# AC servo motor for machine-tool feed axes

**Who needs it**
- Small machine shops and technical colleges that keep older milling machines and lathes running buy feed drives from our catalogue. They need a motor that bolts on and plugs into the drive cabinet they already own.

**Performance**
- 12 Nm lasting at standstill, 40 Nm peak
- 6000 rpm, 3.1 kW output
- 675 N belt pull at the middle of the shaft end
- 10,000 running hours without regreasing

**What it must fit**
- Flange IEC FF165: spigot 130 j6, four M10 on a 165 mm circle, tightened from the motor's side
- Shaft end 24 k6 × 50 mm, key 8 × 7 × 40, M8 centre thread
- Drive: 600 V DC link, feeding two of three phases at a time, up to 25 A lasting and 90 A peak. It reads three position signals (15 V supply), a three-phase speed voltage and winding thermistors.
- Power plug: M50 × 2 nut; three phases, earth and a brake pair
- Signal plug: M23 × 1, 12 contacts
- Both plugs leave to the same side, square to the shaft
- Shipping crate: one M8 bolt through a flange hole, which must arrive unmarked

**Size and mass**
- At most 280 mm behind the flange face
- At most 80 mm from the shaft axis to either side and below, and 145 mm above
- At most 15 kg
- Room within the same length for a holding brake in a later version; none now

**Environment and safety**
- 40 °C air, coolant splashes, dust: IP64
- Earth makes first and breaks last (IEC 60204-1)

**Service**
- Speed and position feedback can be set or replaced without taking out the rotor

**Volume and cost**
- 5,000 a year
- Works cost at most €450

The designer's answer:

### What the shaft has to do

At 6000 rpm (628 rad/s), 3.1 kW is 5 Nm. The heaviest lasting duty is therefore 12 Nm at standstill, with 40 Nm for short moves. The belt pulls 675 N at a point 25 mm in front of the flange face. Length is the scarce thing: winding, feedback and room for a brake share 280 mm.

### Torque within the length

| Choice | Taken | Weighed against it |
|---|---|---|
| Magnets | Samarium-cobalt tiles on the rotor | Ferrite (0.4 T against 1.05 T) needs a stack of 70 / 0.38 = 184 mm, so a motor 364 mm long |
| Housing | Extruded tube between two shields, held by tie rods | A die-cast tube 146 mm long with 1° of draft has a bore 5 mm wider at one end, all to be machined out |
| Power connector | On top of the housing | On the rear cover its 59 mm of height makes 309 mm |

High-temperature neodymium would also do. I keep samarium-cobalt for its margin in a rotor that may reach 145 °C, and accept its price.

The tiles are 3.5 mm thick and stand 1 mm from the stator. I reckon with 0.72 T in the gap. Each phase has six coils of 12 turns, or 144 conductors, and two phases work at a time: 2 × 144 × 0.72 T × 0.070 m × 0.0395 m = 0.57 Nm/A. So 12 Nm takes 21 A.

The drive brackets the number of turns. At 6000 rpm the motor generates 0.57 × 628 = 358 V. Twenty turns would generate 597 V and leave the 600 V link nothing to push with; nine would take 28 A, above the drive's 25 A.

Copper loss at standstill is 2 × 21² × 0.28 Ω = 247 W. I estimate a winding rise of 85 K, so about 125 °C in 40 °C air. The wire is class F, which the PET liners and wedges must match when ordered, and each phase has a 145 °C thermistor.

The two rows of tiles are turned 5° to each other, half a slot pitch, to smooth the cogging. A glass bandage holds them. At 6000 rpm they pull outward with 0.43 kg × 0.0373 m × 628² = 6.3 kN in all, or 38 MPa in the bandage, where cured glass tape carries several hundred. A running gap of 0.6 mm remains.

### A steel stack in a hot aluminium tube

The stack is 0.09 mm larger than its 125 mm bore. Aluminium outgrows steel by 125 × 11.5e-6 × 85 = 0.12 mm when both warm from 20 to 105 °C, so a shrink fit alone would let go. Stack and housing are therefore joined at 150 °C, where the bore has 0.1 mm of play, and epoxy fills that play and sets. The joint is then still 0.06 mm tight at 105 °C. A key leads the stack in at the right angle.

### Shaft and bearings

The front bearing, a 6206, sits 46 mm behind the belt's pull and 175 mm ahead of the rear one, a 6204. The front carries 675 × 221 / 175 = 852 N, the rear 177 N. With a rating of 19.5 kN, the front bearing's life is (19.5 / 0.852)³ million turns, or 33,000 h at 6000 rpm.

The front bearing is held both ways between shoulders and circlips. The rear one slides under a 90 N wave washer, because the housing outgrows the shaft by about 0.12 mm over 175 mm at a 60 K rise.

At the keyway, 40 Nm gives 16 MPa in torsion. At the shoulder behind it, the belt gives 675 × 25 / 1357 = 12 MPa in bending. Even tripled for notches, 48 and 36 MPa stay far below C45's fatigue strength, about 150 MPa in torsion and 250 MPa in bending.

### One neck for bolts, rods and a later brake

Between flange and housing, the drive shield narrows to an octagonal neck. Its four open corners give access to the M10 bolts and the tie-rod nuts. Inside, a ring-shaped room about 28 mm long, between 72 and 125 mm in diameter, stays free for a brake.

Four M6 rods run through channels in the housing's corners. At 5 kN each, friction at the joint holds 4 × 5000 × 0.15 × 0.066 = 198 Nm against the 40 Nm peak.

### Speed and position signals

A six-pole magnet ring turns inside a small three-phase stator and gives the speed voltage. A second six-pole ring faces a board for three Hall latches, which aren't in the model yet. Flats and a pin put both in phase with the motor as built, so turning the carrier only trims the last few degrees.

### Leads

Three 4 mm² leads run from the winding head through a lined opening to the power pins. The signal leads pass the same opening behind a partition, in a glass sleeve, and reach the board through a grommet in the rear shield. Connector housing, elbow and earth lug bear on bare metal, which bonds both connectors to the housing.

### Materials and processes at 5,000 a year

| Pieces | Material | Process and what it asks |
|---|---|---|
| Housing | 6063-T6 | Extruded; one section throughout, bored from both ends |
| Shields, cover, connector housing, elbow | A380 | Die-cast; draft, cored pockets, seats machined |
| Stator and tacho sheets | M400-50A | Stamped, 0.5 mm |
| Slot liners, wedges | PET film laminate | Cut, formed hot |
| Shaft | C45 | Turned, seats ground |
| Rotor core | S355 | Turned from tube |
| Balancing rings, tacho carrier | 6061-T6 | Turned |
| Insulators | PBT-GF30 V0 | Moulded |
| Contacts | C360 brass | Turned, gilded |

Cost settles the drive shield. Milled from solid it would start as a 3.7 kg block and end at about 0.8 kg, so a die with four slides is the better outlay. Bearings, shaft seal, O-rings, magnets, circlips, harness plugs and fasteners are bought.

### Assembly and service

1. The wound, impregnated stator is bonded into the hot housing.
2. Both connectors are wired while the housing's ends are open.
3. The rotor goes into the drive shield, and both go into the stator.
4. The rear shield follows, with its rods; the nuts are tightened in the neck's corners.
5. Feedback, board and cover close the rear.

Four screws free the cover for work on the feedback, and the rotor stays in. A plug in the cover's side opens the way to the feedback hub's set screw. A steel bush guards the flange hole that takes the crate's bolt, and is pulled out by hand before mounting.

### Check against the brief

| Target | Verdict |
|---|---|
| 12 Nm lasting | 21 A by calculation; temperature to be tested |
| 40 Nm peak | To be tested; I expect 80 A because the iron saturates |
| 6000 rpm, 3.1 kW | Voltage met (358 V); lasting heat to be tested |
| 675 N on the shaft | Met: 36 MPa bending with the notch against about 250 MPa, 852 N on the front bearing for 33,000 h |
| 10,000 h | Bearing fatigue met (33,000 h); grease and seal to be tested |
| Flange, shaft end, plugs | Sizes met with hexagon screws up to M10 × 20, as the tie rods' ends leave 29 mm behind the flange; the fourth goes in once the bush is out. The spigot's j6 and the shaft end's k6 must still be added to the tolerances |
| Existing drive | 21 A lasting against its 25 A by calculation; about 80 A peak against 90 A, and the signals, to be tested once the board has its Hall latches |
| Plugs to the same side | Met: both face out on the nameplate's side |
| Crate bolt | Met: the bush keeps it off the hole |
| 280 mm long | Met: 250 mm |
| 80 mm to the sides and below, 145 mm above | Met: 72 and 71 mm, 129 mm |
| 15 kg | Met: 13.5 kg |
| Brake room | Met as free space; no brake is designed, and its leads still need a way past the stator |
| IP64 | To be tested |
| Earth first | Met: its pin leads by 2 mm |
| Feedback service | Met |
| €450 | Not costed; served by the extrusion, die castings and stamped sheets, but parts and labour must be added up before release |

Two weak spots stay open. The Hall board sits in a closed cover, where I estimate 115 °C at full speed against plugs rated for 125 °C; a heat balance must bear that out before release, or plugs and sockets with a higher rating go in. The signal leads have no screen inside the motor, only distance, the sleeve and the partition; their pick-up at 80 A must be worked out, and a screen added if it disturbs the drive.

design.py (build123d, millimetres) builds the pieces and their assembly, and ends with product, the parts list, where each made piece names the folder of its shop programs. Its other words: bodies: what moves as one, the first standing still; joins: how the copies of a body hold; joints: a tree, each at 0 in the pose drawn; cables: drawn only; order: each copy with the way it comes from, and how far; show: about six seconds of the product at work; stands: false if it is held, hung or bolted down; mounted: what a wall, door or bench holds; comes_out: pulls right out; in_place: wound, tied or threaded where it sits; yearly: how many are made in a year; spec: the ratings, loads, sizes and flows of such a product; drives: what moves each axis; tools: tool points with their payload; tolerances: datums, sizes and fits that matter, by piece. Part 1 of 3:

FILE: design.py
"""Six-pole permanent-magnet AC servo motor: 142 mm flange, 12 Nm, 6000 rpm, with tachogenerator and Hall sensors.

Pieces on the motor's axis are built along their own z, which points to the rear, with y up and the nameplate at -x.
A size that ends in _AT is a station: the distance behind the flange face. Turned outlines are (diameter, z) points.
"""

import functools
import math

from build123d import *


# ---------------------------------------------------------------- shop sizes
STOCK = 0.5  # left on die castings for machining
DRAFT = 1.0  # outer faces of castings and mouldings
CORE_DRAFT, RIB_DRAFT = 2.0, 3.0
ROOT_R, POCKET_R = 1, 3  # inside corners of castings
LEAD_IN, BREAK = 0.5, 0.3  # chamfers
PRESS = 0.05  # interference of press fits
SLIP, MOULDED_PLAY = 0.04, 0.3  # play of machined seats that slide or are bonded, and of moulded pieces in theirs
FACE_CORD, FACE_SEAT = 1.5, 1.15  # O-rings between faces that are screwed tight: their cord, and the depth of their counterbores
PITCH = {2.5: 0.45, 3: 0.5, 4: 0.7, 6: 1.0, 8: 1.25}
CLEAR = {2.5: 2.9, 3: 3.4, 4: 4.5, 6: 6.6}
CAP_HEAD = {2.5: (4.5, 2), 3: (5.5, 2.5), 4: (7, 3)}  # ISO 4762: head, key

# ---------------------------------------------------------------- body
BODY, BODY_R = 140, 20
HOUSING_AT, HOUSING_L = 58, 146
REAR_AT = HOUSING_AT + HOUSING_L
END_AT = 250
TIE_PITCH, TIE_D, TIE_L, TIE_AT = 112, 6, 175, 39.5
TIE_RADIUS = math.hypot(TIE_PITCH, TIE_PITCH) / 2
NUT_AF, NUT_H = 10, 5.2  # ISO 4032 M6
TIE_WASHER = (6.4, 12, 1.6)  # ISO 7089 M6
PILOT_D, PILOT_L, PILOT_FIT, PILOT_TRUE = 133, 7, (-0.011, 0.014), 0.025  # both shields, j6, in the housing's H7, which runs so true to the stator's bore
O_RING_D, O_RING_CORD = 130, 2
O_GROOVE_Z, O_GROOVE_W = 2.2, 2.65
TIE_CHANNEL_D, TIE_RING_D = 8, 9  # the rods' channels, and the O-rings that shut their rear ends

# ---------------------------------------------------------------- drive shield: IEC 60072 flange FF165
FLANGE, FLANGE_CORNERS, FLANGE_BLEND, FLANGE_T, FLANGE_EDGE = 142, 186, 8, 10.5, 0.8
AXIS_HEIGHT = FLANGE / 2
SPIGOT_D, SPIGOT_H, SPIGOT_BORE = 130, 3.5, 124
BOLT_CIRCLE, BOLT_HOLE, BOLT_CORE = 165, 11, 10
FACE_RIM, FACE_CORNER_R, FACE_LAND_D, BOLT_BOSS_D = 2.5, 32, 132, 19
FACE_DEPTH = 5.5  # a die casting can't be as thick as the whole flange
NECK, NECK_RIB, NECK_ROOT, NECK_FLARE = 133, 4.5, 1.5, 4
PLATE_AT = 47.5
NUT_SEAT_D, NUT_SEAT_AT = 146, 48.3  # turned across the plate's draft
PLATE_LAND_D, PLATE_POCKET, PLATE_POCKET_FROM, TIE_PAD_D, TIE_CORE_L = 135, 5.5, 20, 13, 8
WEB_AT, WEB_T = 8, 3.5
NOSE_D, NOSE_AT = 56, 0.5
RIBS, RIB_T, INNER_RIB_H = 8, 3, 10
WEB_BOSS_CIRCLE, WEB_BOSS_D, WEB_BOSS_BORE = 72, 9, 5  # four between the ribs, for the screws of a brake; their blind cores
NECK_BORE = 127
SEAL_D, SEAL_W, SEAL_AT, SEAL_STOP_D = 47, 7, 1, 44
SEAL_TRACK_D, SEAL_LEAD_IN = 29.9, (27.5, 2.1)  # DIN 3760: h11, so that the bearing passes clear over it; 30 degrees from that diameter
FRONT_BEARING, FRONT_BEARING_AT = (30, 62, 16), 13  # 6206: bore, outside, width
FRONT_BEARING_END = FRONT_BEARING_AT + FRONT_BEARING[2]
FRONT_HUB_D, FRONT_HUB_END, FRONT_RELIEF_D = 71, 36, 55
BUSH_D, BUSH_AT, BUSH_L = 10, 1, 16
BUSH_BORE, BUSH_PLAY, BUSH_COLLAR_D, BUSH_COLLAR_T = 8.4, 0.15, 13, 1

# Circlips: thickness, lug, back, plier hole, groove diameter, groove width, gap
SHAFT_CLIP = (1.5, 5, 3.5, 2, 28.6, 1.6, 4.2)  # DIN 471 30 x 1.5
BEARING_CLIP = (2, 7.3, 5.5, 2.5, 65, 2.15, 8.1)  # DIN 472 62 x 2
INSERT_CLIP = (1.75, 5.9, 4.1, 2.5, 44.5, 1.85, 7.1)  # DIN 472 42 x 1.75
SHIM_D, SHIM_T = 42, 1  # DIN 988

# ---------------------------------------------------------------- stator
STATOR_D, STATOR_BORE, STATOR_AT = 125, 80, 78
SHEET, SHEETS, PACK = 0.5, 140, 20
STACK = SHEET * SHEETS
# Stack and housing are joined with both at 150 C, when the bore has 0.1 of play; class H epoxy fills it and sets at that heat.
# Shrink and bond together are 0.18 tight at 20 C, and still 0.06 tight with the housing at 105 C.
SHRINK = 0.09
HOUSING_BORE = 123  # as extruded; what is left of it is the stack's shoulder
WELD_NOTCHES, WELD_NOTCH_D = 6, 3
STATOR_KEY, STATOR_KEY_DEPTH, STATOR_KEY_ANGLE, STATOR_KEY_PLAY = (4, 4, 45), 2, 210, 0.2  # DIN 6885 A; it leads the stack into the housing's groove
SLOTS, FIRST_SLOT = 36, 5
SLOT = (2, 40.7, 41.4, 51.4, 2.85)  # opening; radii of lip, shoulder and round end; the end's own radius
LINER_T, LINER_PLAY, LINER_OUT, LINER_FROM = 0.25, 0.02, 2.8, 41.5
WEDGE_T, WEDGE_NOSE, WEDGE_TO = 0.25, 42.3, 45  # a U inside the liner, which it laps by 3.5: radii of its bend's centre and of its edges
POLES, COIL_SPAN = 6, 5  # single-layer chain winding, 12 turns a coil, in star
HEAD_FROM, HEAD_TIER, HEAD_GAP, HEAD_BORE, HEAD_D = 3, 8, 0.5, 109, 120
FIRST_COIL, PHASE_STEP = 130, 120 / (POLES / 2)  # three like windings, 120 electrical degrees apart
PHASES = {phase: (2 - k, FIRST_COIL + k * PHASE_STEP) for k, phase in enumerate("UVW")}  # tier at the rear, angle of the first coil
HALF_SPAN = COIL_SPAN * 180 / SLOTS
PHASE_START, PHASE_END = -HALF_SPAN, 360 / POLES - HALF_SPAN  # the slots where a phase begins and ends, from its first coil
LINK_D = 2
HEAD_END = STATOR_AT + STACK + HEAD_FROM + 3 * HEAD_TIER + 2 * HEAD_GAP
THERMISTOR_D, THERMISTOR_L, THERMISTOR_R, THERMISTOR_ANGLE = 2.5, 10, 59.5, 180  # one in each phase's rear head, that far from its first coil
SPLICE_D, SPLICE_L, SPLICE_ANGLE = 6, 14, 280

# ---------------------------------------------------------------- rotor
SHAFT_END_D, SHAFT_END_L = 24, 50  # IEC 60072, k6
KEY_B, KEY_H, KEY_L, KEY_DEPTH, KEY_FROM_TIP = 8, 7, 40, 4, 5  # DIN 6885 A
KEY_ANGLE = 180  # the keyway, the tail's flat and a north pole of each of the three magnet sets lie there; the poles
CENTRE_THREAD, CENTRE_DEPTH = 8, 19  # DIN 332 D
SHAFT_BODY_D, CORE_SEAT_D, SHAFT_NECK_D, TAIL_D, TAIL_END = 38, 34, 27, 12, 237.5
JOURNAL_FIT = 0.01  # k5
TAIL_FLAT, TAIL_FLAT_L = 0.5, 8
CORE_D, MAGNET_D, MAGNET_ARC, MAGNET_ROWS, MAGNET_SKEW = 71, 78, 54, 2, 5
BANDAGE_T = 0.4
BALANCE_T, BALANCE_HOLES, BALANCE_HOLE_D, BALANCE_CIRCLE = 5, 12, 4, 66
BALANCE_SHRINK = 0.09  # the aluminium rings are shrunk on at 200 C, and stay tight in the hot rotor
BALANCE_BORE = CORE_SEAT_D + PRESS - BALANCE_SHRINK
REAR_BEARING, REAR_BEARING_AT = (20, 47, 14), 189  # 6204
WAVE_D, WAVE_BORE, WAVE_T, WAVE_HIGH = 46.6, 39.2, 0.6, 2.2  # 3.94 high when free: it presses with 90 N

# ---------------------------------------------------------------- rear shield
SHIELD, SHIELD_T, SHIELD_BORE, SHIELD_HOLE = 133, 4, 120, 28
REAR_HUB_D, REAR_HUB_L = 56, 16
SHIELD_RIBS, FIRST_RIB = 6, 40
POST_D, POST_H, TIE_THREAD_L = 13, 28, 12
SEAT_RING_D, SEAT_H = 84, 2.5
CLAMP_CIRCLE, CLAMP_BOSS_D, CLAMP_D, CLAMP_FLAT, CLAMP_T, CLAMP_GRIP = 87, 9, 14, 4, 1.5, 0.1
THIRDS_FROM = 30  # first of the three clamps and board screws
GROMMET_HOLE, GROMMET_BORE, GROMMET_D, GROMMET_LIP, GROMMET_PANEL = 12, 8, 16, 2, 1.5  # the plugs pass the bare hole end first
GROMMET_HEIGHT, GROMMET_SEAT_D = 47, 17

# ---------------------------------------------------------------- rear cover
GASKET_T, GASKET_SET, GASKET_ROOM = 1, 0.8, 0.3  # free, squeezed until metal meets metal, and room beside it
COVER_AT = REAR_AT + GASKET_SET
COVER_L, COVER_WALL, COVER_EDGE = END_AT - COVER_AT, 3, 1
COVER_MARK, COVER_MARK_AT, COVER_MARK_Y = (9, 1, 0.4), 248, -41  # index groove on top
COVER_BOSS_D, COVER_WELL_D, COVER_FLOOR = 15, 8.5, 4
COVER_SCREW, COVER_SCREW_L = 4, 12
COVER_WASHER = (4.2, 7.9, 1)  # DIN 7603 4 x 8
PLUG_AT, PLUG_THREAD, PLUG_PITCH, PLUG_HEAD, PLUG_HEAD_H, PLUG_L = 215.5, 12, 1, 16, 2.2, 5.5
PLUG_SLOT, PLUG_SLOT_DEPTH, PLUG_SLOT_ANGLE = 2, 1.4, 55
PLUG_SEAT_D, PLUG_SEAT_DEPTH = 18, PLUG_HEAD_H
PLUG_RELIEF, PLUG_NECK_D, PLUG_PAD_W, PLUG_PAD_T = 1.5, 10.6, 20, 7.5  # the short thread holds only the plug and its O-ring

# ---------------------------------------------------------------- tachogenerator and rotor position sensor
# Flats clock both magnets to the shaft, and a pin clocks the tacho's stack to the carrier. The tacho's slots are in line with the
# motor's phase belts, and the Hall latches 30 electrical degrees from them; turning the carrier only trims the last few degrees.
HUB_AT, HUB_D, HUB_L, HUB_SCREW, HUB_SCREW_L, HUB_FLAT = 209, 26, 29, 4, 6, 1
TACHO_MAGNET_BORE, TACHO_MAGNET_D, TACHO_MAGNET_AT, TACHO_MAGNET_L = 22, 29.4, 222, 12
DIFFUSER_D = 31
HALL_MAGNET_BORE, HALL_MAGNET_D, HALL_MAGNET_T = 18, 28, 3
TACHO_D, TACHO_BORE, TACHO_AT, TACHO_SHEETS, TACHO_SLOTS = 60, 32, 223, 20, 18
TACHO_SLOT = (1.5, 16.7, 17.4, 22.5, 2.4)
TACHO_PIN_D, TACHO_PIN_L, TACHO_PIN_WALL, TACHO_PIN_SLOT = 3, 8, 0.6, 0.4  # ISO 8752
TACHO_PIN_AT, TACHO_NOTCH = TACHO_AT + TACHO_SHEETS * SHEET / 2, (3.1, 2.3, 90)  # its notch in the sheets: width, depth, angle
TACHO_HEAD, TACHO_HEAD_BORE, TACHO_HEAD_D, TACHO_INSULATION = 3.5, 35, 54, 0.2
CARRIER_AT = REAR_AT + SHIELD_T
CARRIER_D, CARRIER_FLANGE_D, CARRIER_BORE, CARRIER_L, CARRIER_HOLE = 72, 78, 57, 32.5, 8
BOARD_AT, BOARD_T, BOARD_HOLE, BOARD_CIRCLE, BOARD_SCREW_HOLE = CARRIER_AT + CARRIER_L, 1.6, 8.4, 66, 3.2
BOARD_D, BOARD_TAB_W, BOARD_TAB_Y = 75, 44, 50
FEEDBACK_SCREW, FEEDBACK_SCREW_L = 3, 8
HALL_CIRCLE, HALL_ANGLE = 23, 90  # of the middle latch; the other two lie a phase step from it
SOCKET_Y, SOCKET_PITCH, SOCKET_ENDS, SOCKET_W, SOCKET_H, SOCKET_WALL, PLUG_OUT = 45, 2, 4.65, 6.3, 6.4, 0.8, 3  # Minitek, two rows
HARNESS_SOCKET, THERMISTOR_SOCKET = (12, 0), (4, -17)  # ways, place across the board
TACHO_PAD_Y, TACHO_PAD_PITCH = -22, 3.6

# ---------------------------------------------------------------- power connector
CONNECTOR_AT = 164
FOOT, FOOT_T, FOOT_R, FOOT_PITCH = 80, 8, 1.5, 66
FOOT_SCREW, FOOT_SCREW_L, FOOT_SINK_D, FOOT_SINK = 4, 10, 8, 4
FOOT_POCKET, FOOT_POCKET_PITCH = (4.5, 48, 4), 68  # under each wing
FOOT_RECESS, FOOT_WINDOW = (59, 77, 4.5), (51.5, 70, 1)  # outside and inside of the gasket
BARREL_D, BARREL_HEIGHT, BARREL_L, BARREL_WALL, BARREL_EDGE = 55, 101, 77, 3, 2
# Earth bond: foot and earth lug bear on a milled seat, and the elbow on a milled pad. These faces and the seats of both
# shells are masked against the paint, so that all metal round the leads is joined bare to bare.
FOOT_SEAT_DEPTH, FOOT_SEAT_PLAY = 0.2, 0.6
FOOT_HEIGHT = BODY / 2 - FOOT_SEAT_DEPTH
BARREL_Z = BARREL_HEIGHT - FOOT_HEIGHT
MARK = (1.2, 10, 0.5)  # index rib over the mouth
SHELL_SEAT_D, SHELL_SEAT_L, SHELL_PRESS = 48, 7, 0.09
COLLAR_D, COLLAR_T = 53, 1.5
SHELL_THREAD, SHELL_PITCH, SHELL_RELIEF, SHELL_THREAD_END = 50, 2, 3.15, 17
SHELL_CREST, THREAD_DEPTH, THREAD_ROOT = 49.9, 1.15, 0.5  # ISO 965 6g: root 47.7, pitch diameter 48.57
SHELL_NOSE_D, SHELL_L, SHELL_BORE, SHELL_REAR_BORE, SHELL_STEP = 47.5, 22, 40.5, 42, 2
SHELL_NOTCH, SHELL_NOTCH_DEPTH, SHELL_NOTCH_ANGLE = 2, 1.5, 35
INSERT_RING, INSERT_GROOVE_D, INSERT_GROOVE_Z, INSERT_GROOVE_W = (40, 1.5), 42.5, 3, 2  # O-ring round the insert
INSERT_T, INSERT_WALL, INSERT_L, INSERT_SLEEVE_L, INSERT_SLEEVE_WALL, INSERT_KEY = 3, 1.8, 22, 9, 1, 3
INSERT_COLLAR_L, INSERT_COLLAR_WALL = 4, 1.1  # round each pin in front: 13 of creepage from pin to pin
RETAINER_T, RETAINER_WALL, RETAINER_HOLE, LEAD_HOLE_UNDER = 2, 1.6, 4, 1.2  # its lead holes are so much under the crimp barrels
INSERT_Z, INSERT_GATE_D = SHELL_STEP - INSERT_T, 3
INSERT_LUG_D, INSERT_LUG_L, INSERT_NOTCH_D, INSERT_NOTCH_L = 2.7, 2.5, 3, 8.8  # against turning in the shell
POWER_PINS = {"earth": (-8, 2.8), "V": (0, 9.5), "U": (8, 2.8), "W": (0, -9.5)}
BRAKE_PINS = [(-8.5, -6.5), (8.5, -6.5)]
# Pins: contact diameter, tip, seat diameter, seat length, barrel diameter, barrel length, crimp bore, its depth
POWER_PIN = (3.6, 18, 4, INSERT_T + INSERT_COLLAR_L, 5, INSERT_SLEEVE_L, 3, 8)
BRAKE_PIN = (2, 18, 2.5, INSERT_T + INSERT_COLLAR_L, 4.5, INSERT_SLEEVE_L, 1.7, 5)
EARTH_LEADS_BY = 2  # IEC 60204-1: it makes first and breaks last
EARTH_PIN = (POWER_PIN[0], POWER_PIN[1] + EARTH_LEADS_BY, *POWER_PIN[2:])
PIN_PLAY = 0.1  # each contact floats so much between its insert and its retainer
OPENING_AT, OPENING, OPENING_R = 173, (30, 50), 6.5  # for the leads
PARTITION_Y, PARTITION_T = 11, 1.6  # in the guard, between power and signal leads
GUARD_WALL, GUARD_FLANGE, GUARD_PLAY = 1.2, (1.1, 2.5), MOULDED_PLAY / 2
EARTH_AT, EARTH_Y, EARTH_SCREW_L = 148, 25, 8
LOCK_WASHER = (4.6, 7.6, 0.9)  # DIN 127 M4, pressed flat
LUG = (4.3, 9.5, 1, 7.5, 5.6, 6.2)  # hole, ring, thickness, stud to barrel, barrel, its length

# ---------------------------------------------------------------- signal connector: M23 x 1, 12 pins
ELBOW_Y, ELBOW_HEIGHT, ELBOW_PAD = 18, 94, 29.5
ELBOW_AT, ELBOW_Z = CONNECTOR_AT - ELBOW_PAD, ELBOW_HEIGHT - FOOT_HEIGHT
ELBOW_FLANGE, ELBOW_FLANGE_T, ELBOW_FLANGE_R, ELBOW_PITCH = 25.5, 3, 2.5, 19.8
ELBOW_BLOCK, ELBOW_CORNER, ELBOW_FLUTE, ELBOW_L, ELBOW_BORE, ELBOW_WALL = 23, 4, 4.8, 29, 14, 3.5
ELBOW_SCREW, ELBOW_SCREW_L = 2.5, 8
ELBOW_RING_D, ELBOW_THREAD_L, ELBOW_RIB_W, ELBOW_RIB_X = 16, 5.8, 5.5, 21
WAY_D, WAY_BUSH = 8, (6, 12, 1)  # ways for the signal leads; their bushes: bore, flange, its thickness
WALL_BUSH_L, SHELL_BUSH_L = 6, 5
BRANCH_Z, BRANCH_FACE, BRANCH_D, BRANCH_L = 16.5, 11, 13, 4.5
SIGNAL_SHOULDER_D, SIGNAL_COLLAR_D, SIGNAL_STEP_D, SIGNAL_THREAD, SIGNAL_NOSE_D = 15, 26, 24, 23, 21.5
SIGNAL_Z = (1.3, 5.5, 8.5, 10.5, 15.5, 18)  # collar, step, relief, thread, nose, mouth
SIGNAL_BORE, SIGNAL_ROOM_D, SIGNAL_FUNNEL_D, SIGNAL_INSERT_Z = 19, 17.5, 15, 8
SIGNAL_INSERT_T, SIGNAL_INSERT_WALL, SIGNAL_INSERT_L = 2.5, 1.3, 9.5
SIGNAL_CIRCLES = ((12, 9), (5, 3))  # diameter, pins
SIGNAL_PIN = (1, 8, 1.6, SIGNAL_INSERT_T, 2.2, 3, 0.9, 2.5)
SIGNAL_KEY_W, SIGNAL_KEY_H = 2, 1.2  # coding rib at the insert's bottom, 1.5 ahead of the pins' tips
SIGNAL_LUG_D, SIGNAL_NOTCH_D, SIGNAL_NOTCH_R = 2.2, 2.5, 8.9  # against turning in the shell
SIGNAL_RETAINER_T, SIGNAL_LEAD_HOLE = 1.5, 1.3
SIGNAL_RETAINER_Z = SIGNAL_INSERT_Z - SIGNAL_PIN[5] - PIN_PLAY - SIGNAL_RETAINER_T

# ---------------------------------------------------------------- plate and disc
NAMEPLATE, NAMEPLATE_T, NAMEPLATE_R = (74, 26), 0.5, 1  # DIN 825
NAMEPLATE_AT, NAMEPLATE_HEIGHT, RIVET_PITCH = 97.5, 33.5, 63
RIVET_D, RIVET_L, RIVET_HEAD, RIVET_HEAD_H, RIVET_HOLE = 2.5, 6, 4.4, 1.5, 2.8  # ISO 8746
DISC_D, DISC_T, DISC_AT, DISC_Y = 20, 0.25, 26, -14

# ---------------------------------------------------------------- leads
POWER_LEAD, SIGNAL_LEAD, BUNDLE = 3.6, 1, 0.32  # diameters; a bundle is the pin pattern drawn together so far
DROP_AT = 183  # where the leads come down behind the rear winding head
PHASE_LEADS = {"U": (-3, 50), "V": (4, 52), "W": (-10, 57)}  # y in the opening, radius behind the head
STAR_R, LACING_AT, LACING_FROM, LACING_STEP, LEAD_TURN = 43, 187, 125, 30, 15  # where leads are laced; the angle that one takes to turn
SLEEVE_BORE, SLEEVE_D, SLEEVE_BEND, SLEEVE_END = 5, 5.8, 12, 211  # round the signal leads

UP = (Align.CENTER, Align.CENTER, Align.MIN)
DOWN = (Align.CENTER, Align.CENTER, Align.MAX)


# ================================================================ helpers
def slope(length, angle=CORE_DRAFT):
    """What a drafted face gives way over that length."""
    return length * math.tan(math.radians(angle))


def polar(radius, angle):
    return radius * math.cos(math.radians(angle)), radius * math.sin(math.radians(angle))


def corners(pitch):
    return [(x * pitch / 2, y * pitch / 2) for x, y in ((1, 1), (-1, 1), (-1, -1), (1, -1))]


def ring_of(circle, count, first=0):
    return [polar(circle / 2, first + 360 * k / count) for k in range(count)]


def outline(points, plane=Plane.XY):
    """A closed sketch through (x, y) points; a third number rounds that corner."""
    with BuildSketch(plane) as sketch:
        with BuildLine():
            Polyline(*[p[:2] for p in points], close=True)
        make_face()
        for x, y, radius in (p for p in points if len(p) == 3):
            fillet(sketch.vertices().sort_by_distance((x, y, 0))[0], radius)
    return sketch.sketch


def section(*points):
    """The half section of a round shape, through (diameter, z) points."""
    return outline([(p[0] / 2, *p[1:]) for p in points], Plane.XZ)


def tube(bore, outside, length, edge=0):
    with BuildPart() as ring:
        Cylinder(outside / 2, length, align=UP)
        Hole(bore / 2)
        if edge:
            chamfer(ring.edges().filter_by(GeomType.CIRCLE), edge)
    return ring.part


def tap_drill(d):
    return round(d - PITCH[d] + 0.001, 1) if d > 2.5 else d - PITCH[d]


def drilled_depth(d, depth):
    return depth + 2 * PITCH[d]


def blind_thread(d, depth):
    """Cuts a tapped blind hole at each active location, into its -z."""
    Cylinder(d / 2, depth, align=DOWN, mode=Mode.SUBTRACT)
    Cylinder(tap_drill(d) / 2, drilled_depth(d, depth), align=DOWN, mode=Mode.SUBTRACT)


def ring_seat(bore):
    """Cuts the counterbore for an O-ring of that bore at each active location, into its -z."""
    Cylinder(bore / 2 + FACE_CORD, FACE_SEAT, align=DOWN, mode=Mode.SUBTRACT)


def cored_hole(d, depth):
    """Cuts the tapered hole of a core pin at each active location, into its -z."""
    Cone(d / 2 - slope(depth), d / 2, depth, align=DOWN, mode=Mode.SUBTRACT)


def pockets(ribs, inner, outer, depth):
    """What is cored out between radial ribs, from z = 0 up."""
    with BuildPart() as cores:
        with BuildSketch() as mouths:
            Circle(outer / 2)
            Circle(inner / 2, mode=Mode.SUBTRACT)
            with PolarLocations(outer / 2, ribs):
                Rectangle(outer, RIB_T, mode=Mode.SUBTRACT)
            fillet(mouths.vertices(), POCKET_R)
        extrude(amount=depth, dir=(0, 0, 1), taper=RIB_DRAFT)
        fillet(cores.edges().group_by(Axis.Z)[-1], ROOT_R)
    return cores.part


def level(builder, z):
    """The largest flat face at that height."""
    return builder.faces().filter_by(Plane.XY).filter_by_position(Axis.Z, z - 0.01, z + 0.01).sort_by(SortBy.AREA)[-1]


def square(size, plane=Plane.XY):
    """The body's rounded square, or one that runs parallel to it."""
    with BuildSketch(plane) as sketch:
        RectangleRounded(size, size, BODY_R - (BODY - size) / 2)
    return sketch.sketch


def pilot(face, way):
    """A shield's pilot with its O-ring groove, from the joint face to the lead-in."""
    d, groove_end = PILOT_D, O_GROOVE_Z + O_GROOVE_W
    steps = [(d, 0), (d, O_GROOVE_Z), (O_RING_D, O_GROOVE_Z), (O_RING_D, groove_end), (d, groove_end), (d, PILOT_L - LEAD_IN), (d - 2 * LEAD_IN, PILOT_L)]
    return [(diameter, face + way * z) for diameter, z in steps]


# ================================================================ drive shield
def flange_outline(plane=Plane.XY):
    with BuildSketch(plane) as sketch:
        Rectangle(FLANGE, FLANGE)
        Circle(FLANGE_CORNERS / 2, mode=Mode.INTERSECT)
        fillet(sketch.vertices(), FLANGE_BLEND)
    return sketch.sketch


def face_recess():
    """The flange bears on its rim and on the bosses of its bolts."""
    depth = FACE_DEPTH + STOCK
    with BuildPart() as core:
        with BuildSketch() as mouth:
            RectangleRounded(FLANGE - 2 * FACE_RIM, FLANGE - 2 * FACE_RIM, FACE_CORNER_R)
            with PolarLocations(BOLT_CIRCLE / 2, 4, 45):
                Circle(BOLT_BOSS_D / 2, mode=Mode.SUBTRACT)
            fillet(mouth.vertices().group_by(lambda v: round(math.hypot(v.X, v.Y)))[-1], POCKET_R)
        extrude(amount=depth, dir=(0, 0, 1), taper=RIB_DRAFT)
        Cone(FACE_LAND_D / 2, FACE_LAND_D / 2 + slope(depth, RIB_DRAFT), depth, align=UP, mode=Mode.SUBTRACT)
        fillet(core.edges().group_by(Axis.Z)[-1], 0.8 * ROOT_R)
    return core.part


def web_boss():
    root, floor = WEB_BOSS_D + 2 * slope(WEB_AT - NOSE_AT, RIB_DRAFT), WEB_BOSS_BORE - 2 * slope(WEB_AT - NOSE_AT, RIB_DRAFT)
    outside = [(WEB_BOSS_D, NOSE_AT), (root, WEB_AT, STOCK), (root + 2 * ROOT_R, WEB_AT), (root + 2 * ROOT_R, WEB_AT + 1)]
    with BuildPart() as boss:
        revolve(section((0, WEB_AT), (floor, WEB_AT, STOCK), (WEB_BOSS_BORE, NOSE_AT), *outside, (0, WEB_AT + 1)))
    return boss.part


def plate_pockets():
    """They leave a solid pad under each tie rod's nut."""
    depth = PLATE_POCKET + STOCK
    with BuildPart() as cores:
        with BuildSketch() as mouths:
            add(square(BODY - 2 * FACE_RIM))
            Circle(PLATE_LAND_D / 2, mode=Mode.SUBTRACT)
            Rectangle(BODY, 2 * PLATE_POCKET_FROM, mode=Mode.SUBTRACT)
            Rectangle(2 * PLATE_POCKET_FROM, BODY, mode=Mode.SUBTRACT)
            fillet(mouths.vertices().filter_by(lambda v: min(abs(v.X), abs(v.Y)) < PLATE_POCKET_FROM + 0.01), 1.3 * ROOT_R)
        extrude(amount=depth, dir=(0, 0, 1), taper=RIB_DRAFT)
        fillet(cores.edges().group_by(Axis.Z)[-1], 0.8 * ROOT_R)
        with BuildSketch(Plane.XY.offset(depth + 1)):
            with PolarLocations(TIE_RADIUS + TIE_PAD_D / 2, 4, 45):
                SlotCenterToCenter(TIE_PAD_D, TIE_PAD_D + 2 * slope(depth + 1, RIB_DRAFT))
        extrude(amount=-depth - 2, taper=RIB_DRAFT, mode=Mode.SUBTRACT)
    return cores.part


@functools.cache
def drive_shield_casting():
    """Four slides, drawn along the diagonals, form the octagonal neck between flange and plate."""
    nose, tail, web_end = -SPIGOT_H - STOCK, HOUSING_AT + PILOT_L + STOCK, WEB_AT + WEB_T
    reach, bore = FLANGE_CORNERS - NECK / 2, FRONT_BEARING[1] - 1.6 * STOCK
    with BuildPart() as casting:
        extrude(flange_outline(Plane.XY.offset(-STOCK)), FLANGE_T + STOCK)
        extrude(square(BODY, Plane.XY.offset(PLATE_AT)), HOUSING_AT + STOCK - PLATE_AT)
        # square neck, with a rib along each side
        with BuildSketch(Plane.XY.offset(FLANGE_T)):
            Rectangle(NECK, NECK)
            Rectangle(BODY, NECK_RIB)
            Rectangle(NECK_RIB, BODY)
        extrude(amount=PLATE_AT - FLANGE_T)
        # its corners give way to the mounting bolts and tie rod nuts
        spread = slope(reach - NECK / 2, DRAFT)
        bay = [(NECK / 2, FLANGE_T, NECK_ROOT), (reach, FLANGE_T - spread), (reach, PLATE_AT + spread), (NECK / 2, PLATE_AT, NECK_FLARE)]
        for angle in range(45, 360, 90):
            extrude(outline(bay, Plane.XZ.rotated((0, 0, angle))), FLANGE / 2, both=True, mode=Mode.SUBTRACT)
        # centring spigot and pilot
        with Locations((0, 0, -STOCK)):
            Cone(SPIGOT_D / 2 + STOCK, SPIGOT_D / 2 + STOCK + slope(SPIGOT_H), SPIGOT_H, align=DOWN)
        with Locations((0, 0, HOUSING_AT + STOCK)):
            Cone(PILOT_D / 2 + STOCK + slope(PILOT_L), PILOT_D / 2 + STOCK, PILOT_L, align=UP)
        # recess in the flange face, round the seal's seat
        lip, seal, seal_end = SEAL_STOP_D - 2 * STOCK, SEAL_D - 1.6 * STOCK, SEAL_AT + SEAL_W - STOCK
        recess = SPIGOT_BORE - 2 * slope(NOSE_AT - nose, RIB_DRAFT)
        revolve(section((0, nose), (SPIGOT_BORE, nose), (recess, NOSE_AT), (seal, NOSE_AT), (seal - 2 * slope(SEAL_W, RIB_DRAFT), seal_end, STOCK), (lip, seal_end),
                        (lip - 0.2, WEB_AT + 1), (0, WEB_AT + 1)), mode=Mode.SUBTRACT)
        # room in the neck, round the bearing hub
        shoulder, rib_top = FRONT_BEARING_AT + STOCK, web_end + INNER_RIB_H
        hub, wall = FRONT_HUB_D + 2 * slope(FRONT_HUB_END - rib_top), NECK_BORE - 2 * slope(tail - rib_top, DRAFT)
        revolve(section(
            (0, WEB_AT + 1), (lip - 0.2, WEB_AT + 1), (lip, WEB_AT + 2), (FRONT_RELIEF_D - 0.6, WEB_AT + 2, ROOT_R), (FRONT_RELIEF_D, shoulder),
            (bore - 2 * slope(FRONT_HUB_END - shoulder), shoulder, STOCK), (bore, FRONT_HUB_END),
            (FRONT_HUB_D, FRONT_HUB_END, ROOT_R), (hub, rib_top), (wall, rib_top), (NECK_BORE, tail), (0, tail)), mode=Mode.SUBTRACT)
        # ribs on both sides of the web
        with Locations((0, 0, NOSE_AT)):
            add(pockets(RIBS, NOSE_D, recess, WEB_AT - NOSE_AT), mode=Mode.SUBTRACT)
        with Locations(Plane.YX.offset(-rib_top)):
            add(pockets(RIBS, hub, wall, INNER_RIB_H), mode=Mode.SUBTRACT)
        with PolarLocations(WEB_BOSS_CIRCLE / 2, RIBS // 2, 180 / RIBS):
            add(web_boss())
        # cores in flange, plate and bolt holes
        with Locations((0, 0, -STOCK)):
            add(face_recess(), mode=Mode.SUBTRACT)
        with Locations(Plane.YX.offset(-HOUSING_AT - STOCK)):
            add(plate_pockets(), mode=Mode.SUBTRACT)
        with Locations(Plane.YX.offset(STOCK)), PolarLocations(BOLT_CIRCLE / 2, 4, 45):
            cored_hole(BOLT_CORE, WEB_AT + STOCK)
        with Locations((0, 0, HOUSING_AT + STOCK)), Locations(*corners(TIE_PITCH)):
            cored_hole(TIE_D, TIE_CORE_L)
    return casting.part


DRIVE_FACE = [(FLANGE_CORNERS + 2, 0), (SPIGOT_D, 0), (SPIGOT_D, LEAD_IN - SPIGOT_H), (SPIGOT_D - 2 * LEAD_IN, -SPIGOT_H), (SPIGOT_BORE - 4, -SPIGOT_H)]
SEAL_SEAT = [(SEAL_D + 1, 0), (SEAL_D, SEAL_AT + LEAD_IN), (SEAL_D, SEAL_AT + SEAL_W), (SEAL_STOP_D, SEAL_AT + SEAL_W), (SEAL_STOP_D, FRONT_BEARING_AT)]
FRONT_SEAT = [
    (FRONT_BEARING[1] + 2 * LEAD_IN, FRONT_HUB_END), (FRONT_BEARING[1], FRONT_HUB_END - LEAD_IN),  # lead-in
    (FRONT_BEARING[1], FRONT_BEARING_AT), (FRONT_RELIEF_D - 2, FRONT_BEARING_AT),  # shoulder
]


def make_drive_shield():
    out, tail = FLANGE_CORNERS + 2, HOUSING_AT + PILOT_L
    with BuildPart() as shield:
        add(drive_shield_casting())
        revolve(section(*DRIVE_FACE, (SPIGOT_BORE - 4, -2 * SPIGOT_H), (out, -2 * SPIGOT_H)), mode=Mode.SUBTRACT)
        revolve(section((0, 0), *SEAL_SEAT, (0, FRONT_BEARING_AT)), mode=Mode.SUBTRACT)
        revolve(section((0, FRONT_HUB_END), *FRONT_SEAT, (0, FRONT_BEARING_AT)), mode=Mode.SUBTRACT)
        with Locations((0, 0, FRONT_BEARING_END)):
            Cylinder(BEARING_CLIP[4] / 2, BEARING_CLIP[5], align=UP, mode=Mode.SUBTRACT)
        revolve(section((out, HOUSING_AT), *pilot(HOUSING_AT, 1), (NECK_BORE - 4, tail), (NECK_BORE - 4, tail + 1), (out, tail + 1)), mode=Mode.SUBTRACT)
        # flat seats for the nuts
        with Locations((0, 0, NUT_SEAT_AT - NECK_FLARE)):
            add(tube(NUT_SEAT_D, out, NECK_FLARE), mode=Mode.SUBTRACT)
        with PolarLocations(BOLT_CIRCLE / 2, 4, 45):
            Cylinder(BOLT_HOLE / 2, FLANGE_T + 1, align=UP, mode=Mode.SUBTRACT)
        with Locations((0, 0, PLATE_AT)), Locations(*corners(TIE_PITCH)):
            Cylinder(CLEAR[TIE_D] / 2, HOUSING_AT - PLATE_AT, align=UP, mode=Mode.SUBTRACT)
        chamfer(level(shield, 0).outer_wire().edges(), FLANGE_EDGE)
    return shield.part


BUSH_SEAT = FLANGE_T - slope((BOLT_CIRCLE - BUSH_COLLAR_D - NECK) / 2, DRAFT) - BUSH_AT  # on the flange's drafted back
BUSH = [
    (BOLT_HOLE - BUSH_PLAY - 2 * BREAK, 0), (BOLT_HOLE - BUSH_PLAY, LEAD_IN), (BOLT_HOLE - BUSH_PLAY, BUSH_SEAT),  # shank
    (BUSH_COLLAR_D, BUSH_SEAT), (BUSH_COLLAR_D, BUSH_SEAT + BUSH_COLLAR_T),  # collar
    (BUSH_D, BUSH_SEAT + BUSH_COLLAR_T), (BUSH_D, BUSH_L - BREAK), (BUSH_D - 2 * BREAK, BUSH_L),  # nose
]


def make_flange_bush():
    """Guards the hole by which the motor is bolted in its crate. It is pulled out by hand, and the flange then takes its four M10."""
    with BuildPart() as bush:
        revolve(section((BUSH_BORE, 0), *BUSH, (BUSH_BORE, BUSH_L)))
    return bush.part


# ================================================================ housing
def housing_section():
    with BuildSketch() as profile:
        add(square(BODY))
        Circle(HOUSING_BORE / 2, mode=Mode.SUBTRACT)
        with Locations(*corners(TIE_PITCH)):
            Circle(TIE_CHANNEL_D / 2, mode=Mode.SUBTRACT)
        with PolarLocations(STATOR_D / 2 - STATOR_KEY_DEPTH + STATOR_KEY[1] + STATOR_KEY_PLAY, 1, STATOR_KEY_ANGLE):  # groove for the stator's key
            RectangleRounded(2 * STATOR_KEY[1], STATOR_KEY[0] + STATOR_KEY_PLAY, LEAD_IN, align=(Align.MAX, Align.CENTER), mode=Mode.SUBTRACT)
    return profile.sketch


def housing_mouth(face, way):
    """The counterbore for a shield's pilot, with a lead-in for its O-ring."""
    return [(d, face + way * z) for d, z in ((PILOT_D + 1, 0), (PILOT_D, 1.2), (PILOT_D, PILOT_L + LEAD_IN))]


HOUSING_FRONT = [*housing_mouth(0, 1), (HOUSING_BORE - 1, PILOT_L + LEAD_IN)]
HOUSING_REAR = [
    *housing_mouth(HOUSING_L, -1),
    (STATOR_D + 1, HOUSING_L - PILOT_L - LEAD_IN), (STATOR_D, HOUSING_L - PILOT_L - 2),  # lead-in for the stack
    (STATOR_D, STATOR_AT - HOUSING_AT), (HOUSING_BORE - 1, STATOR_AT - HOUSING_AT),  # its shoulder
]
FOOT_THREAD_L, RIVET_DEPTH = 7.2, 7.5
FOOT_SEAT = FOOT + 2 * FOOT_SEAT_PLAY


def make_housing():
    top = Plane((0, FOOT_HEIGHT, -HOUSING_AT), x_dir=(0, 0, 1), z_dir=(0, 1, 0))  # its x is the station
    side = Plane((-BODY / 2, 0, -HOUSING_AT), x_dir=(0, 0, 1), z_dir=(-1, 0, 0))
    with BuildPart() as housing:
        extrude(housing_section(), HOUSING_L)
        for bore in (HOUSING_FRONT, HOUSING_REAR):
            revolve(section((0, bore[0][1]), *bore, (0, bore[-1][1])), mode=Mode.SUBTRACT)
        with BuildSketch(top):  # bare seat for the connector's foot and the earth lug; it runs out at the rear
            with Locations((CONNECTOR_AT - FOOT_SEAT / 2, 0)):
                RectangleRounded(2 * FOOT, FOOT_SEAT, FOOT_R, align=(Align.MIN, Align.CENTER))
        extrude(amount=2 * FOOT_SEAT_DEPTH, mode=Mode.SUBTRACT)
        with BuildSketch(top):
            with Locations((OPENING_AT, 0)):
                RectangleRounded(*OPENING, OPENING_R)
        extrude(amount=-BODY_R, mode=Mode.SUBTRACT)
        chamfer(housing.faces().filter_by(Plane.XZ).sort_by(Axis.Y)[-2].inner_wires()[0].edges(), LEAD_IN)
        with Locations(top), Locations((CONNECTOR_AT, 0)), Locations(*corners(FOOT_PITCH)):
            blind_thread(FOOT_SCREW, FOOT_THREAD_L)
        with Locations(top), Locations((EARTH_AT, EARTH_Y)):
            blind_thread(FOOT_SCREW, FOOT_THREAD_L)
        with Locations(side), Locations((NAMEPLATE_AT, NAMEPLATE_HEIGHT)), GridLocations(RIVET_PITCH, 0, 2, 1):
            Cylinder(RIVET_D / 2, RIVET_DEPTH, align=DOWN, mode=Mode.SUBTRACT)
    return housing.part


# ================================================================ stator
def slot_flank(slot, slots, inset, radius):
    """Half the width of a slot between parallel teeth, at that radius."""
    lean = math.pi / slots
    return (slot[4] - inset) / math.cos(lean) - (slot[3] - radius) * math.tan(lean)


def slot_shape(slot, slots, inset, start):
    """A slot along +x from the radius start to its round end, less inset all round."""
    half = slot_flank(slot, slots, inset, start)
    x, y = polar(slot[4] - inset, 90 + 180 / slots)
    with BuildSketch() as shape:
        with BuildLine():
            Polyline((slot[3] + x, y), (start, half), (start, -half), (slot[3] + x, -y))
            ThreePointArc((slot[3] + x, -y), (slot[3] + slot[4] - inset, 0), (slot[3] + x, y))
        make_face()
    return shape.sketch


def slot_punch(slot, slots, bore):
    """The whole slot, with its shoulders and its opening to the bore."""
    opening, lip, shoulder = slot[:3]
    half = slot_flank(slot, slots, 0, shoulder)
    with BuildSketch() as punch:
        add(slot_shape(slot, slots, 0, shoulder))
        add(outline([(bore / 2 - 1, -opening / 2), (lip, -opening / 2), (shoulder, -half), (shoulder, half), (lip, opening / 2), (bore / 2 - 1, opening / 2)]))
    return punch.sketch


def wedge_shape(inset, end):
    """A slot from a round nose in its mouth out to the radius end, less inset all round."""
    radius, half = wedge_radius(inset), slot_flank(SLOT, SLOTS, inset, end)
    x, y = polar(radius, 90 + 180 / SLOTS)
    with BuildSketch() as shape:
        with BuildLine():
            Polyline((WEDGE_NOSE + x, -y), (end, -half), (end, half), (WEDGE_NOSE + x, y))
            ThreePointArc((WEDGE_NOSE + x, y), (WEDGE_NOSE - radius, 0), (WEDGE_NOSE + x, -y))
        make_face()
    return shape.sketch


def wedge_radius(inset):
    return slot_flank(SLOT, SLOTS, inset, WEDGE_NOSE) * math.cos(math.pi / SLOTS)


def rim_notch(d, width, depth, angle):
    """The punch for a notch in the rim of a sheet of that diameter."""
    with BuildSketch() as punch:
        with PolarLocations(d / 2 - depth, 1, angle):
            RectangleRounded(depth + 1.5, width, BREAK, align=(Align.MIN, Align.CENTER))
    return punch.sketch


KEY_NOTCH = (STATOR_KEY[0], STATOR_KEY_DEPTH, STATOR_KEY_ANGLE)
WEDGE_INSET = LINER_T + 2 * LINER_PLAY


def make_stator_lamination():
    """All notches lie behind teeth, where the yoke can spare them."""
    with BuildPart() as sheet:
        with BuildSketch():
            Circle((STATOR_D + SHRINK) / 2)
            Circle(STATOR_BORE / 2, mode=Mode.SUBTRACT)
            with PolarLocations(0, SLOTS, FIRST_SLOT):
                add(slot_punch(SLOT, SLOTS, STATOR_BORE), mode=Mode.SUBTRACT)
            with PolarLocations(STATOR_D / 2, WELD_NOTCHES):  # the weld seams lie in these
                Circle(WELD_NOTCH_D / 2, mode=Mode.SUBTRACT)
            add(rim_notch(STATOR_D, *KEY_NOTCH), mode=Mode.SUBTRACT)
        extrude(amount=SHEET)
    return sheet.part


def make_slot_liner():
    with BuildPart() as liner:
        with BuildSketch():
            with Locations((-SLOT[3], 0)):
                add(slot_shape(SLOT, SLOTS, LINER_PLAY, LINER_FROM))
                add(slot_shape(SLOT, SLOTS, LINER_PLAY + LINER_T, LINER_FROM - 1), mode=Mode.SUBTRACT)
        extrude(amount=STACK + 2 * LINER_OUT)
    return liner.part


def make_slot_wedge():
    with BuildPart() as wedge:
        with BuildSketch():
            with Locations((-WEDGE_NOSE, 0)):
                add(wedge_shape(WEDGE_INSET, WEDGE_TO))
                add(wedge_shape(WEDGE_INSET + WEDGE_T, WEDGE_TO + 1), mode=Mode.SUBTRACT)
        extrude(amount=STACK + 2 * LINER_OUT)
    return wedge.part


def tier_from_core(tier):
    return HEAD_FROM + tier * (HEAD_TIER + HEAD_GAP)


def make_phase_winding(phase):
    """Six coils in series. Their ends bend outward over the yoke in the phase's own tier, near at one end and far at the other."""
    front, rear = tier_from_core(2 - PHASES[phase][0]), tier_from_core(PHASES[phase][0])
    arm, clear = SLOT[4] - WEDGE_INSET + 0.1, WEDGE_TO + 0.1
    (x0, y0), (x1, y1) = polar(clear + 0.1, HALF_SPAN), polar(HEAD_D, HALF_SPAN)
    dx, dy = polar(arm, HALF_SPAN + 90)
    with BuildSketch() as end_turn:
        add(outline([(x0 + dx, y0 + dy), (x0 - dx, y0 - dy), (x0 - dx, dy - y0), (x0 + dx, -y0 - dy), (x1 + dx, -y1 - dy), (x1 + dx, y1 + dy)]))
        Circle(HEAD_D / 2, mode=Mode.INTERSECT)
        with BuildSketch(mode=Mode.SUBTRACT):
            add(outline([(0, 0), (x0 - dx, dy - y0), (x1 - dx, dy - y1), (x1 - dx, y1 - dy), (x0 - dx, y0 - dy)]))
            Circle(HEAD_BORE / 2, mode=Mode.INTERSECT)
        fillet(end_turn.vertices().filter_by(lambda v: math.hypot(v.X, v.Y) > HEAD_D / 2 - 0.1), 2 * arm)
        fillet(end_turn.vertices().filter_by(lambda v: abs(math.hypot(v.X, v.Y) - HEAD_BORE / 2) < 0.1), LINK_D)
    with BuildPart() as coil:
        for z in (-front - HEAD_TIER, STACK + rear):
            extrude(Plane.XY.offset(z) * end_turn.sketch, HEAD_TIER, dir=(0, 0, 1))
        chamfer(coil.edges().group_by(Axis.Z)[0] + coil.edges().group_by(Axis.Z)[-1], 1)
        with BuildSketch(Plane.XY.offset(-front)):
            with PolarLocations(0, 2, -HALF_SPAN, 4 * HALF_SPAN):
                add(slot_shape(SLOT, SLOTS, WEDGE_INSET, clear))
                add(wedge_shape(WEDGE_INSET + WEDGE_T + LINER_PLAY, clear + 1))
        extrude(amount=front + STACK + rear)
    with BuildPart() as winding:
        with PolarLocations(0, POLES):
            add(coil.part)
        with Locations((0, 0, STACK + rear + HEAD_TIER / 2)):
            with PolarLocations((HEAD_BORE + LINK_D) / 2, POLES - 1, -180 / POLES, 360 / POLES - 360):
                Cylinder(LINK_D / 2, 6 * arm, rotation=(90, 0, 0))  # the wire runs on from coil to coil, each against the last
            with PolarLocations(THERMISTOR_R, 1, THERMISTOR_ANGLE):  # the wires are parted round the thermistor
                bed = THERMISTOR_D + SLIP
                Cylinder(bed / 2, THERMISTOR_L + 2 * bed, rotation=(90, 0, 0), mode=Mode.SUBTRACT)
                Box(bed, THERMISTOR_L + 2 * bed, bed, align=(Align.MIN, Align.CENTER, Align.CENTER), mode=Mode.SUBTRACT)
    return winding.part


def make_bead(d, length):
    """A thermistor or a splice in its insulating sleeve."""
    with BuildPart() as bead:
        Cylinder(d / 2, length)
        fillet(bead.edges().filter_by(GeomType.CIRCLE), d / 8)
    return bead.part


# ================================================================ rotor
CORE_SEAT_AT, CORE_SEAT_END = STATOR_AT - BALANCE_T, STATOR_AT + STACK + BALANCE_T
SHAFT_GROOVE_AT = FRONT_BEARING_AT - SHIM_T - SHAFT_CLIP[5]
KEY_AT = KEY_FROM_TIP + KEY_L / 2 - SHAFT_END_L
SHAFT_STEPS = [  # diameter, from, to
    (SHAFT_END_D + JOURNAL_FIT, -SHAFT_END_L, 0),
    (FRONT_BEARING[0] + JOURNAL_FIT, 0, FRONT_BEARING_END),
    (SHAFT_BODY_D, FRONT_BEARING_END, CORE_SEAT_AT),
    (CORE_SEAT_D + PRESS, CORE_SEAT_AT, CORE_SEAT_END + LEAD_IN),
    (SHAFT_NECK_D, CORE_SEAT_END + LEAD_IN, REAR_BEARING_AT),
    (REAR_BEARING[0] + JOURNAL_FIT, REAR_BEARING_AT, HUB_AT),
    (TAIL_D - SLIP / 2, HUB_AT, TAIL_END),
]
SEAL_TRACK = [(SEAL_LEAD_IN[0], 0), (SEAL_TRACK_D, SEAL_LEAD_IN[1]), (SEAL_TRACK_D, SHAFT_GROOVE_AT)]

def make_shaft():
    front = [p for d, a, b in SHAFT_STEPS[:3] for p in ((d - 2 * LEAD_IN, a), (d, a + LEAD_IN), (d, b))]
    rear = [p for d, a, b in SHAFT_STEPS[2:] for p in ((d, a), (d, b - LEAD_IN), (d - 2 * LEAD_IN, b))]
    with BuildPart() as shaft:
        revolve(section((0, -SHAFT_END_L), *front[:-1], *rear[1:], (0, TAIL_END)))
        revolve(section((SHAFT_BODY_D, 0), *SEAL_TRACK, (SHAFT_BODY_D, SHAFT_GROOVE_AT)), mode=Mode.SUBTRACT)
        with Locations((0, 0, SHAFT_GROOVE_AT)):
            add(tube(SHAFT_CLIP[4], SHAFT_BODY_D, SHAFT_CLIP[5]), mode=Mode.SUBTRACT)
        with Locations(Plane.YX.offset(SHAFT_END_L)):
            blind_thread(CENTRE_THREAD, CENTRE_DEPTH)
        with BuildSketch(Plane((KEY_DEPTH - SHAFT_END_D / 2, 0, KEY_AT), x_dir=(0, 0, 1), z_dir=(-1, 0, 0))):
            SlotOverall(KEY_L, KEY_B)
        extrude(amount=KEY_H, mode=Mode.SUBTRACT)
        with Locations((-TAIL_D / 2, 0, PLUG_AT)):  # flat for the feedback hub's set screw
            Box(2 * TAIL_FLAT, TAIL_D, TAIL_FLAT_L, mode=Mode.SUBTRACT)
    return shaft.part


def make_key(width, height, length):
    with BuildPart() as key:
        with BuildSketch():
            SlotOverall(length, width)
        extrude(amount=height)
        chamfer(key.edges().group_by(Axis.Z)[0] + key.edges().group_by(Axis.Z)[-1], BREAK)
    return key.part


def make_rotor_core():
    return tube(CORE_SEAT_D, CORE_D, STACK, LEAD_IN)


def make_balancing_ring():
    """Putty in its holes balances the rotor in two planes."""
    with BuildPart() as ring:
        add(tube(BALANCE_BORE, MAGNET_D, BALANCE_T, LEAD_IN))
        with PolarLocations(BALANCE_CIRCLE / 2, BALANCE_HOLES):
            Hole(BALANCE_HOLE_D / 2)
    return ring.part


def make_magnet_tile():
    length = STACK / MAGNET_ROWS - SLIP
    with BuildPart() as tile:
        revolve(section((CORE_D + SLIP, 0), (MAGNET_D, 0), (MAGNET_D, length), (CORE_D + SLIP, length)), revolution_arc=MAGNET_ARC)
    return tile.part


def make_bandage():
    return tube(MAGNET_D + SLIP, MAGNET_D + 2 * BANDAGE_T, STACK + 2 * BALANCE_T - 2 * LEAD_IN)


def ball_track(bearing):
    """Pitch diameter and ball diameter."""
    return (bearing[0] + bearing[1]) / 2, 0.3 * (bearing[1] - bearing[0])


def make_inner_ring(bearing):
    pitch, ball = ball_track(bearing)
    with BuildPart() as ring:
        add(tube(bearing[0], pitch - 0.6 * ball, bearing[2], BREAK))
        with Locations((0, 0, bearing[2] / 2)):
            Torus(pitch / 2, ball / 2 + SLIP, mode=Mode.SUBTRACT)
    return ring.part


def make_outer_ring(bearing):
    (_, outside, width), (pitch, ball) = bearing, ball_track(bearing)
    lip, rim = pitch - 0.55 * ball, pitch + 0.6 * ball
    shield = [(rim, 0), (rim, 0.4), (lip, 0.4), (lip, 0.9), (rim, 0.9)]
    with BuildPart() as ring:
        revolve(section((outside, 0, LEAD_IN), *shield, *[(d, width - z) for d, z in shield[::-1]], (outside, width, LEAD_IN)))
        with Locations((0, 0, width / 2)):
            Torus(pitch / 2, ball / 2)
    return ring.part


def make_shaft_seal():
    """Its spring side looks outward, against coolant and gear oil; the grease between its two lips feeds them."""
    d, w = SEAL_TRACK_D, SEAL_W
    room = SEAL_D - d
    case = [(0.93, 0), (1, 0.1), (1, 0.9), (0.93, 1), (0.76, 1), (0.72, 0.95), (0.72, 0.28)]
    lip = [(0.3, 0.28), (0.25, 0.42), (0.3, 0.56), (0.41, 0.66), (0.36, 0.8), (0.36, 0.88), (0.3, 0.95), (0.23, 0.95), (0, 0.72), (0.2, 0.28)]
    second_lip = [(0.2, 0.18), (0, 0.1), (0, 0.04), (0.22, 0)]
    with BuildPart() as seal:
        revolve(section(*[(d + a * room, b * w) for a, b in case], *[(d + 2 * a * w, b * w) for a, b in lip + second_lip]))
    return seal.part


def make_shaft_circlip():
    t, lug, back, hole, groove, _, gap = SHAFT_CLIP
    inner, across = groove / 2, gap / 2 + hole
    with BuildPart() as ring:
        with BuildSketch() as flat:
            with Locations((0, 0.2 * back)):
                Circle(inner + 0.8 * back)
            with Locations((-across, -0.6 * inner), (across, -0.6 * inner)):
                Rectangle(2 * hole, inner + lug, align=(Align.CENTER, Align.MAX))
            Circle(inner + lug, mode=Mode.INTERSECT)
            Circle(inner, mode=Mode.SUBTRACT)
            Rectangle(gap, inner + 2 * lug, align=(Align.CENTER, Align.MAX), mode=Mode.SUBTRACT)
            fillet(flat.vertices(), 0.15 * back)
            with Locations(*[(side * across, -math.sqrt((inner + lug - hole) ** 2 - across**2)) for side in (-1, 1)]):
                Circle(hole / 2, mode=Mode.SUBTRACT)
        extrude(amount=t)
    return ring.part


def make_bore_circlip(clip):
    t, lug, back, hole, groove, _, gap = clip
    outer = groove / 2
    reach, across = outer - lug + hole, gap / 2 + hole
    turn = math.asin(across / reach)
    with BuildPart() as ring:
        with BuildSketch() as flat:
            Circle(outer + back)
            with Locations((0, -0.2 * back)):
                Circle(outer - 0.8 * back, mode=Mode.SUBTRACT)
            with Locations(Rot(0, 0, math.degrees(turn))), Locations((-gap / 4, -outer)):
                Rectangle(2 * hole + gap / 2, 2 * lug)
            mirror(about=Plane.YZ)
            Circle(outer, mode=Mode.INTERSECT)
            Rectangle(gap, 2 * outer, align=(Align.CENTER, Align.MAX), mode=Mode.SUBTRACT)
            fillet(flat.vertices(), 0.2 * back)
            with Locations(*[(side * across, -reach * math.cos(turn)) for side in (-1, 1)]):
                Circle(hole / 2, mode=Mode.SUBTRACT)
        extrude(amount=t)
    return ring.part


def make_wave_washer():
    wave = (WAVE_HIGH - WAVE_T) / 2
    rims = [Edge.make_spline([(*polar(d / 2, a), wave + polar(wave, 3 * a)[0]) for a in range(0, 360, 10)], periodic=True) for d in (WAVE_BORE, WAVE_D)]
    with BuildPart() as washer:
        extrude(Face.make_surface_from_curves(*rims), amount=WAVE_T, dir=(0, 0, 1))
    return washer.part


def make_o_ring(bore, cord):
    with BuildPart() as ring:
        Torus((bore + cord) / 2, cord / 2)
    return ring.part


# ================================================================ rear shield and cover
WASHER_SEAT = REAR_BEARING_AT + REAR_BEARING[2] + WAVE_HIGH - REAR_AT
COVER_THREAD_L = 8.2


@functools.cache
def rear_shield_casting():
    seat, bore, rim = SHIELD_T + SEAT_H + STOCK, REAR_BEARING[1] - 1.6 * STOCK, PILOT_D + 2 * STOCK
    hub = REAR_HUB_D + 2 * slope(REAR_HUB_L - PILOT_L)
    with BuildPart() as casting:
        with BuildSketch(Plane.XY.offset(-STOCK)):
            add(square(SHIELD))
            with Locations((-SHIELD / 2, 0)):  # notch that clocks the cover by its plug pad
                RectangleRounded(PLUG_PAD_T + 1, PLUG_PAD_W + 1, ROOT_R, mode=Mode.SUBTRACT)
        extrude(amount=SHIELD_T + STOCK, taper=CORE_DRAFT)
        # ring and bosses that hold the tacho carrier; posts for tie rods and cover
        with BuildSketch(Plane.XY.offset(SHIELD_T)) as ring:
            Circle(SEAT_RING_D / 2)
            with PolarLocations(CLAMP_CIRCLE / 2, 3, THIRDS_FROM):
                Circle(CLAMP_BOSS_D / 2)
            fillet(ring.vertices().filter_by(lambda v: abs(v.Y) > 1), POCKET_R)
        extrude(amount=SEAT_H + STOCK, taper=5)
        with Locations((0, 0, SHIELD_T)), Locations(*corners(TIE_PITCH)):
            Cone(POST_D / 2, POST_D / 2 - slope(POST_H, 1.5), POST_H - SHIELD_T + STOCK, align=UP)
        fillet(level(casting, SHIELD_T).inner_wires().edges(), ROOT_R)
        # pilot, bearing hub and the ribs between them
        revolve(section((0, -STOCK), (rim + 2 * slope(PILOT_L), -STOCK), (rim, -PILOT_L),
                        (hub, -PILOT_L, ROOT_R), (REAR_HUB_D, -REAR_HUB_L, ROOT_R), (0, -REAR_HUB_L)))
        with Locations(Location((0, 0, -PILOT_L), FIRST_RIB)):
            add(pockets(SHIELD_RIBS, hub + 2.4 * ROOT_R, SHIELD_BORE, PILOT_L - STOCK), mode=Mode.SUBTRACT)
        recess, hole = CARRIER_FLANGE_D - 2 * STOCK, SHIELD_HOLE - 2 * STOCK
        revolve(section((0, -REAR_HUB_L), (bore, -REAR_HUB_L), (bore - 2 * slope(REAR_HUB_L, 2.4), WASHER_SEAT - STOCK, STOCK),
                        (hole, WASHER_SEAT - STOCK), (hole - 2 * slope(SHIELD_T, 5), SHIELD_T + STOCK),
                        (recess - 2 * slope(SEAT_H, 5), SHIELD_T + STOCK, STOCK), (recess, seat), (0, seat)), mode=Mode.SUBTRACT)
        # cored holes in the posts
        with Locations(Plane.YX.offset(STOCK)), Locations(*corners(TIE_PITCH)):
            cored_hole(tap_drill(TIE_D) - 0.3, drilled_depth(TIE_D, TIE_THREAD_L))
        with Locations((0, 0, POST_H + STOCK)), Locations(*corners(TIE_PITCH)):
            cored_hole(tap_drill(COVER_SCREW) - 0.2, COVER_THREAD_L)
    return casting.part


REAR_SEAT = [
    (REAR_BEARING[1] + 2 * LEAD_IN, -REAR_HUB_L), (REAR_BEARING[1] + SLIP / 2, LEAD_IN - REAR_HUB_L),  # lead-in
    (REAR_BEARING[1] + SLIP / 2, WASHER_SEAT), (SHIELD_HOLE, WASHER_SEAT),  # sliding seat, and the wave washer's floor
    (SHIELD_HOLE, SHIELD_T + 1),
]
CARRIER_SEAT = [
    (CARRIER_FLANGE_D + 2 * BREAK, SHIELD_T + SEAT_H), (CARRIER_FLANGE_D, SHIELD_T + SEAT_H - BREAK),  # lead-in
    (CARRIER_FLANGE_D, SHIELD_T), (SHIELD_HOLE - 2, SHIELD_T),  # floor
]
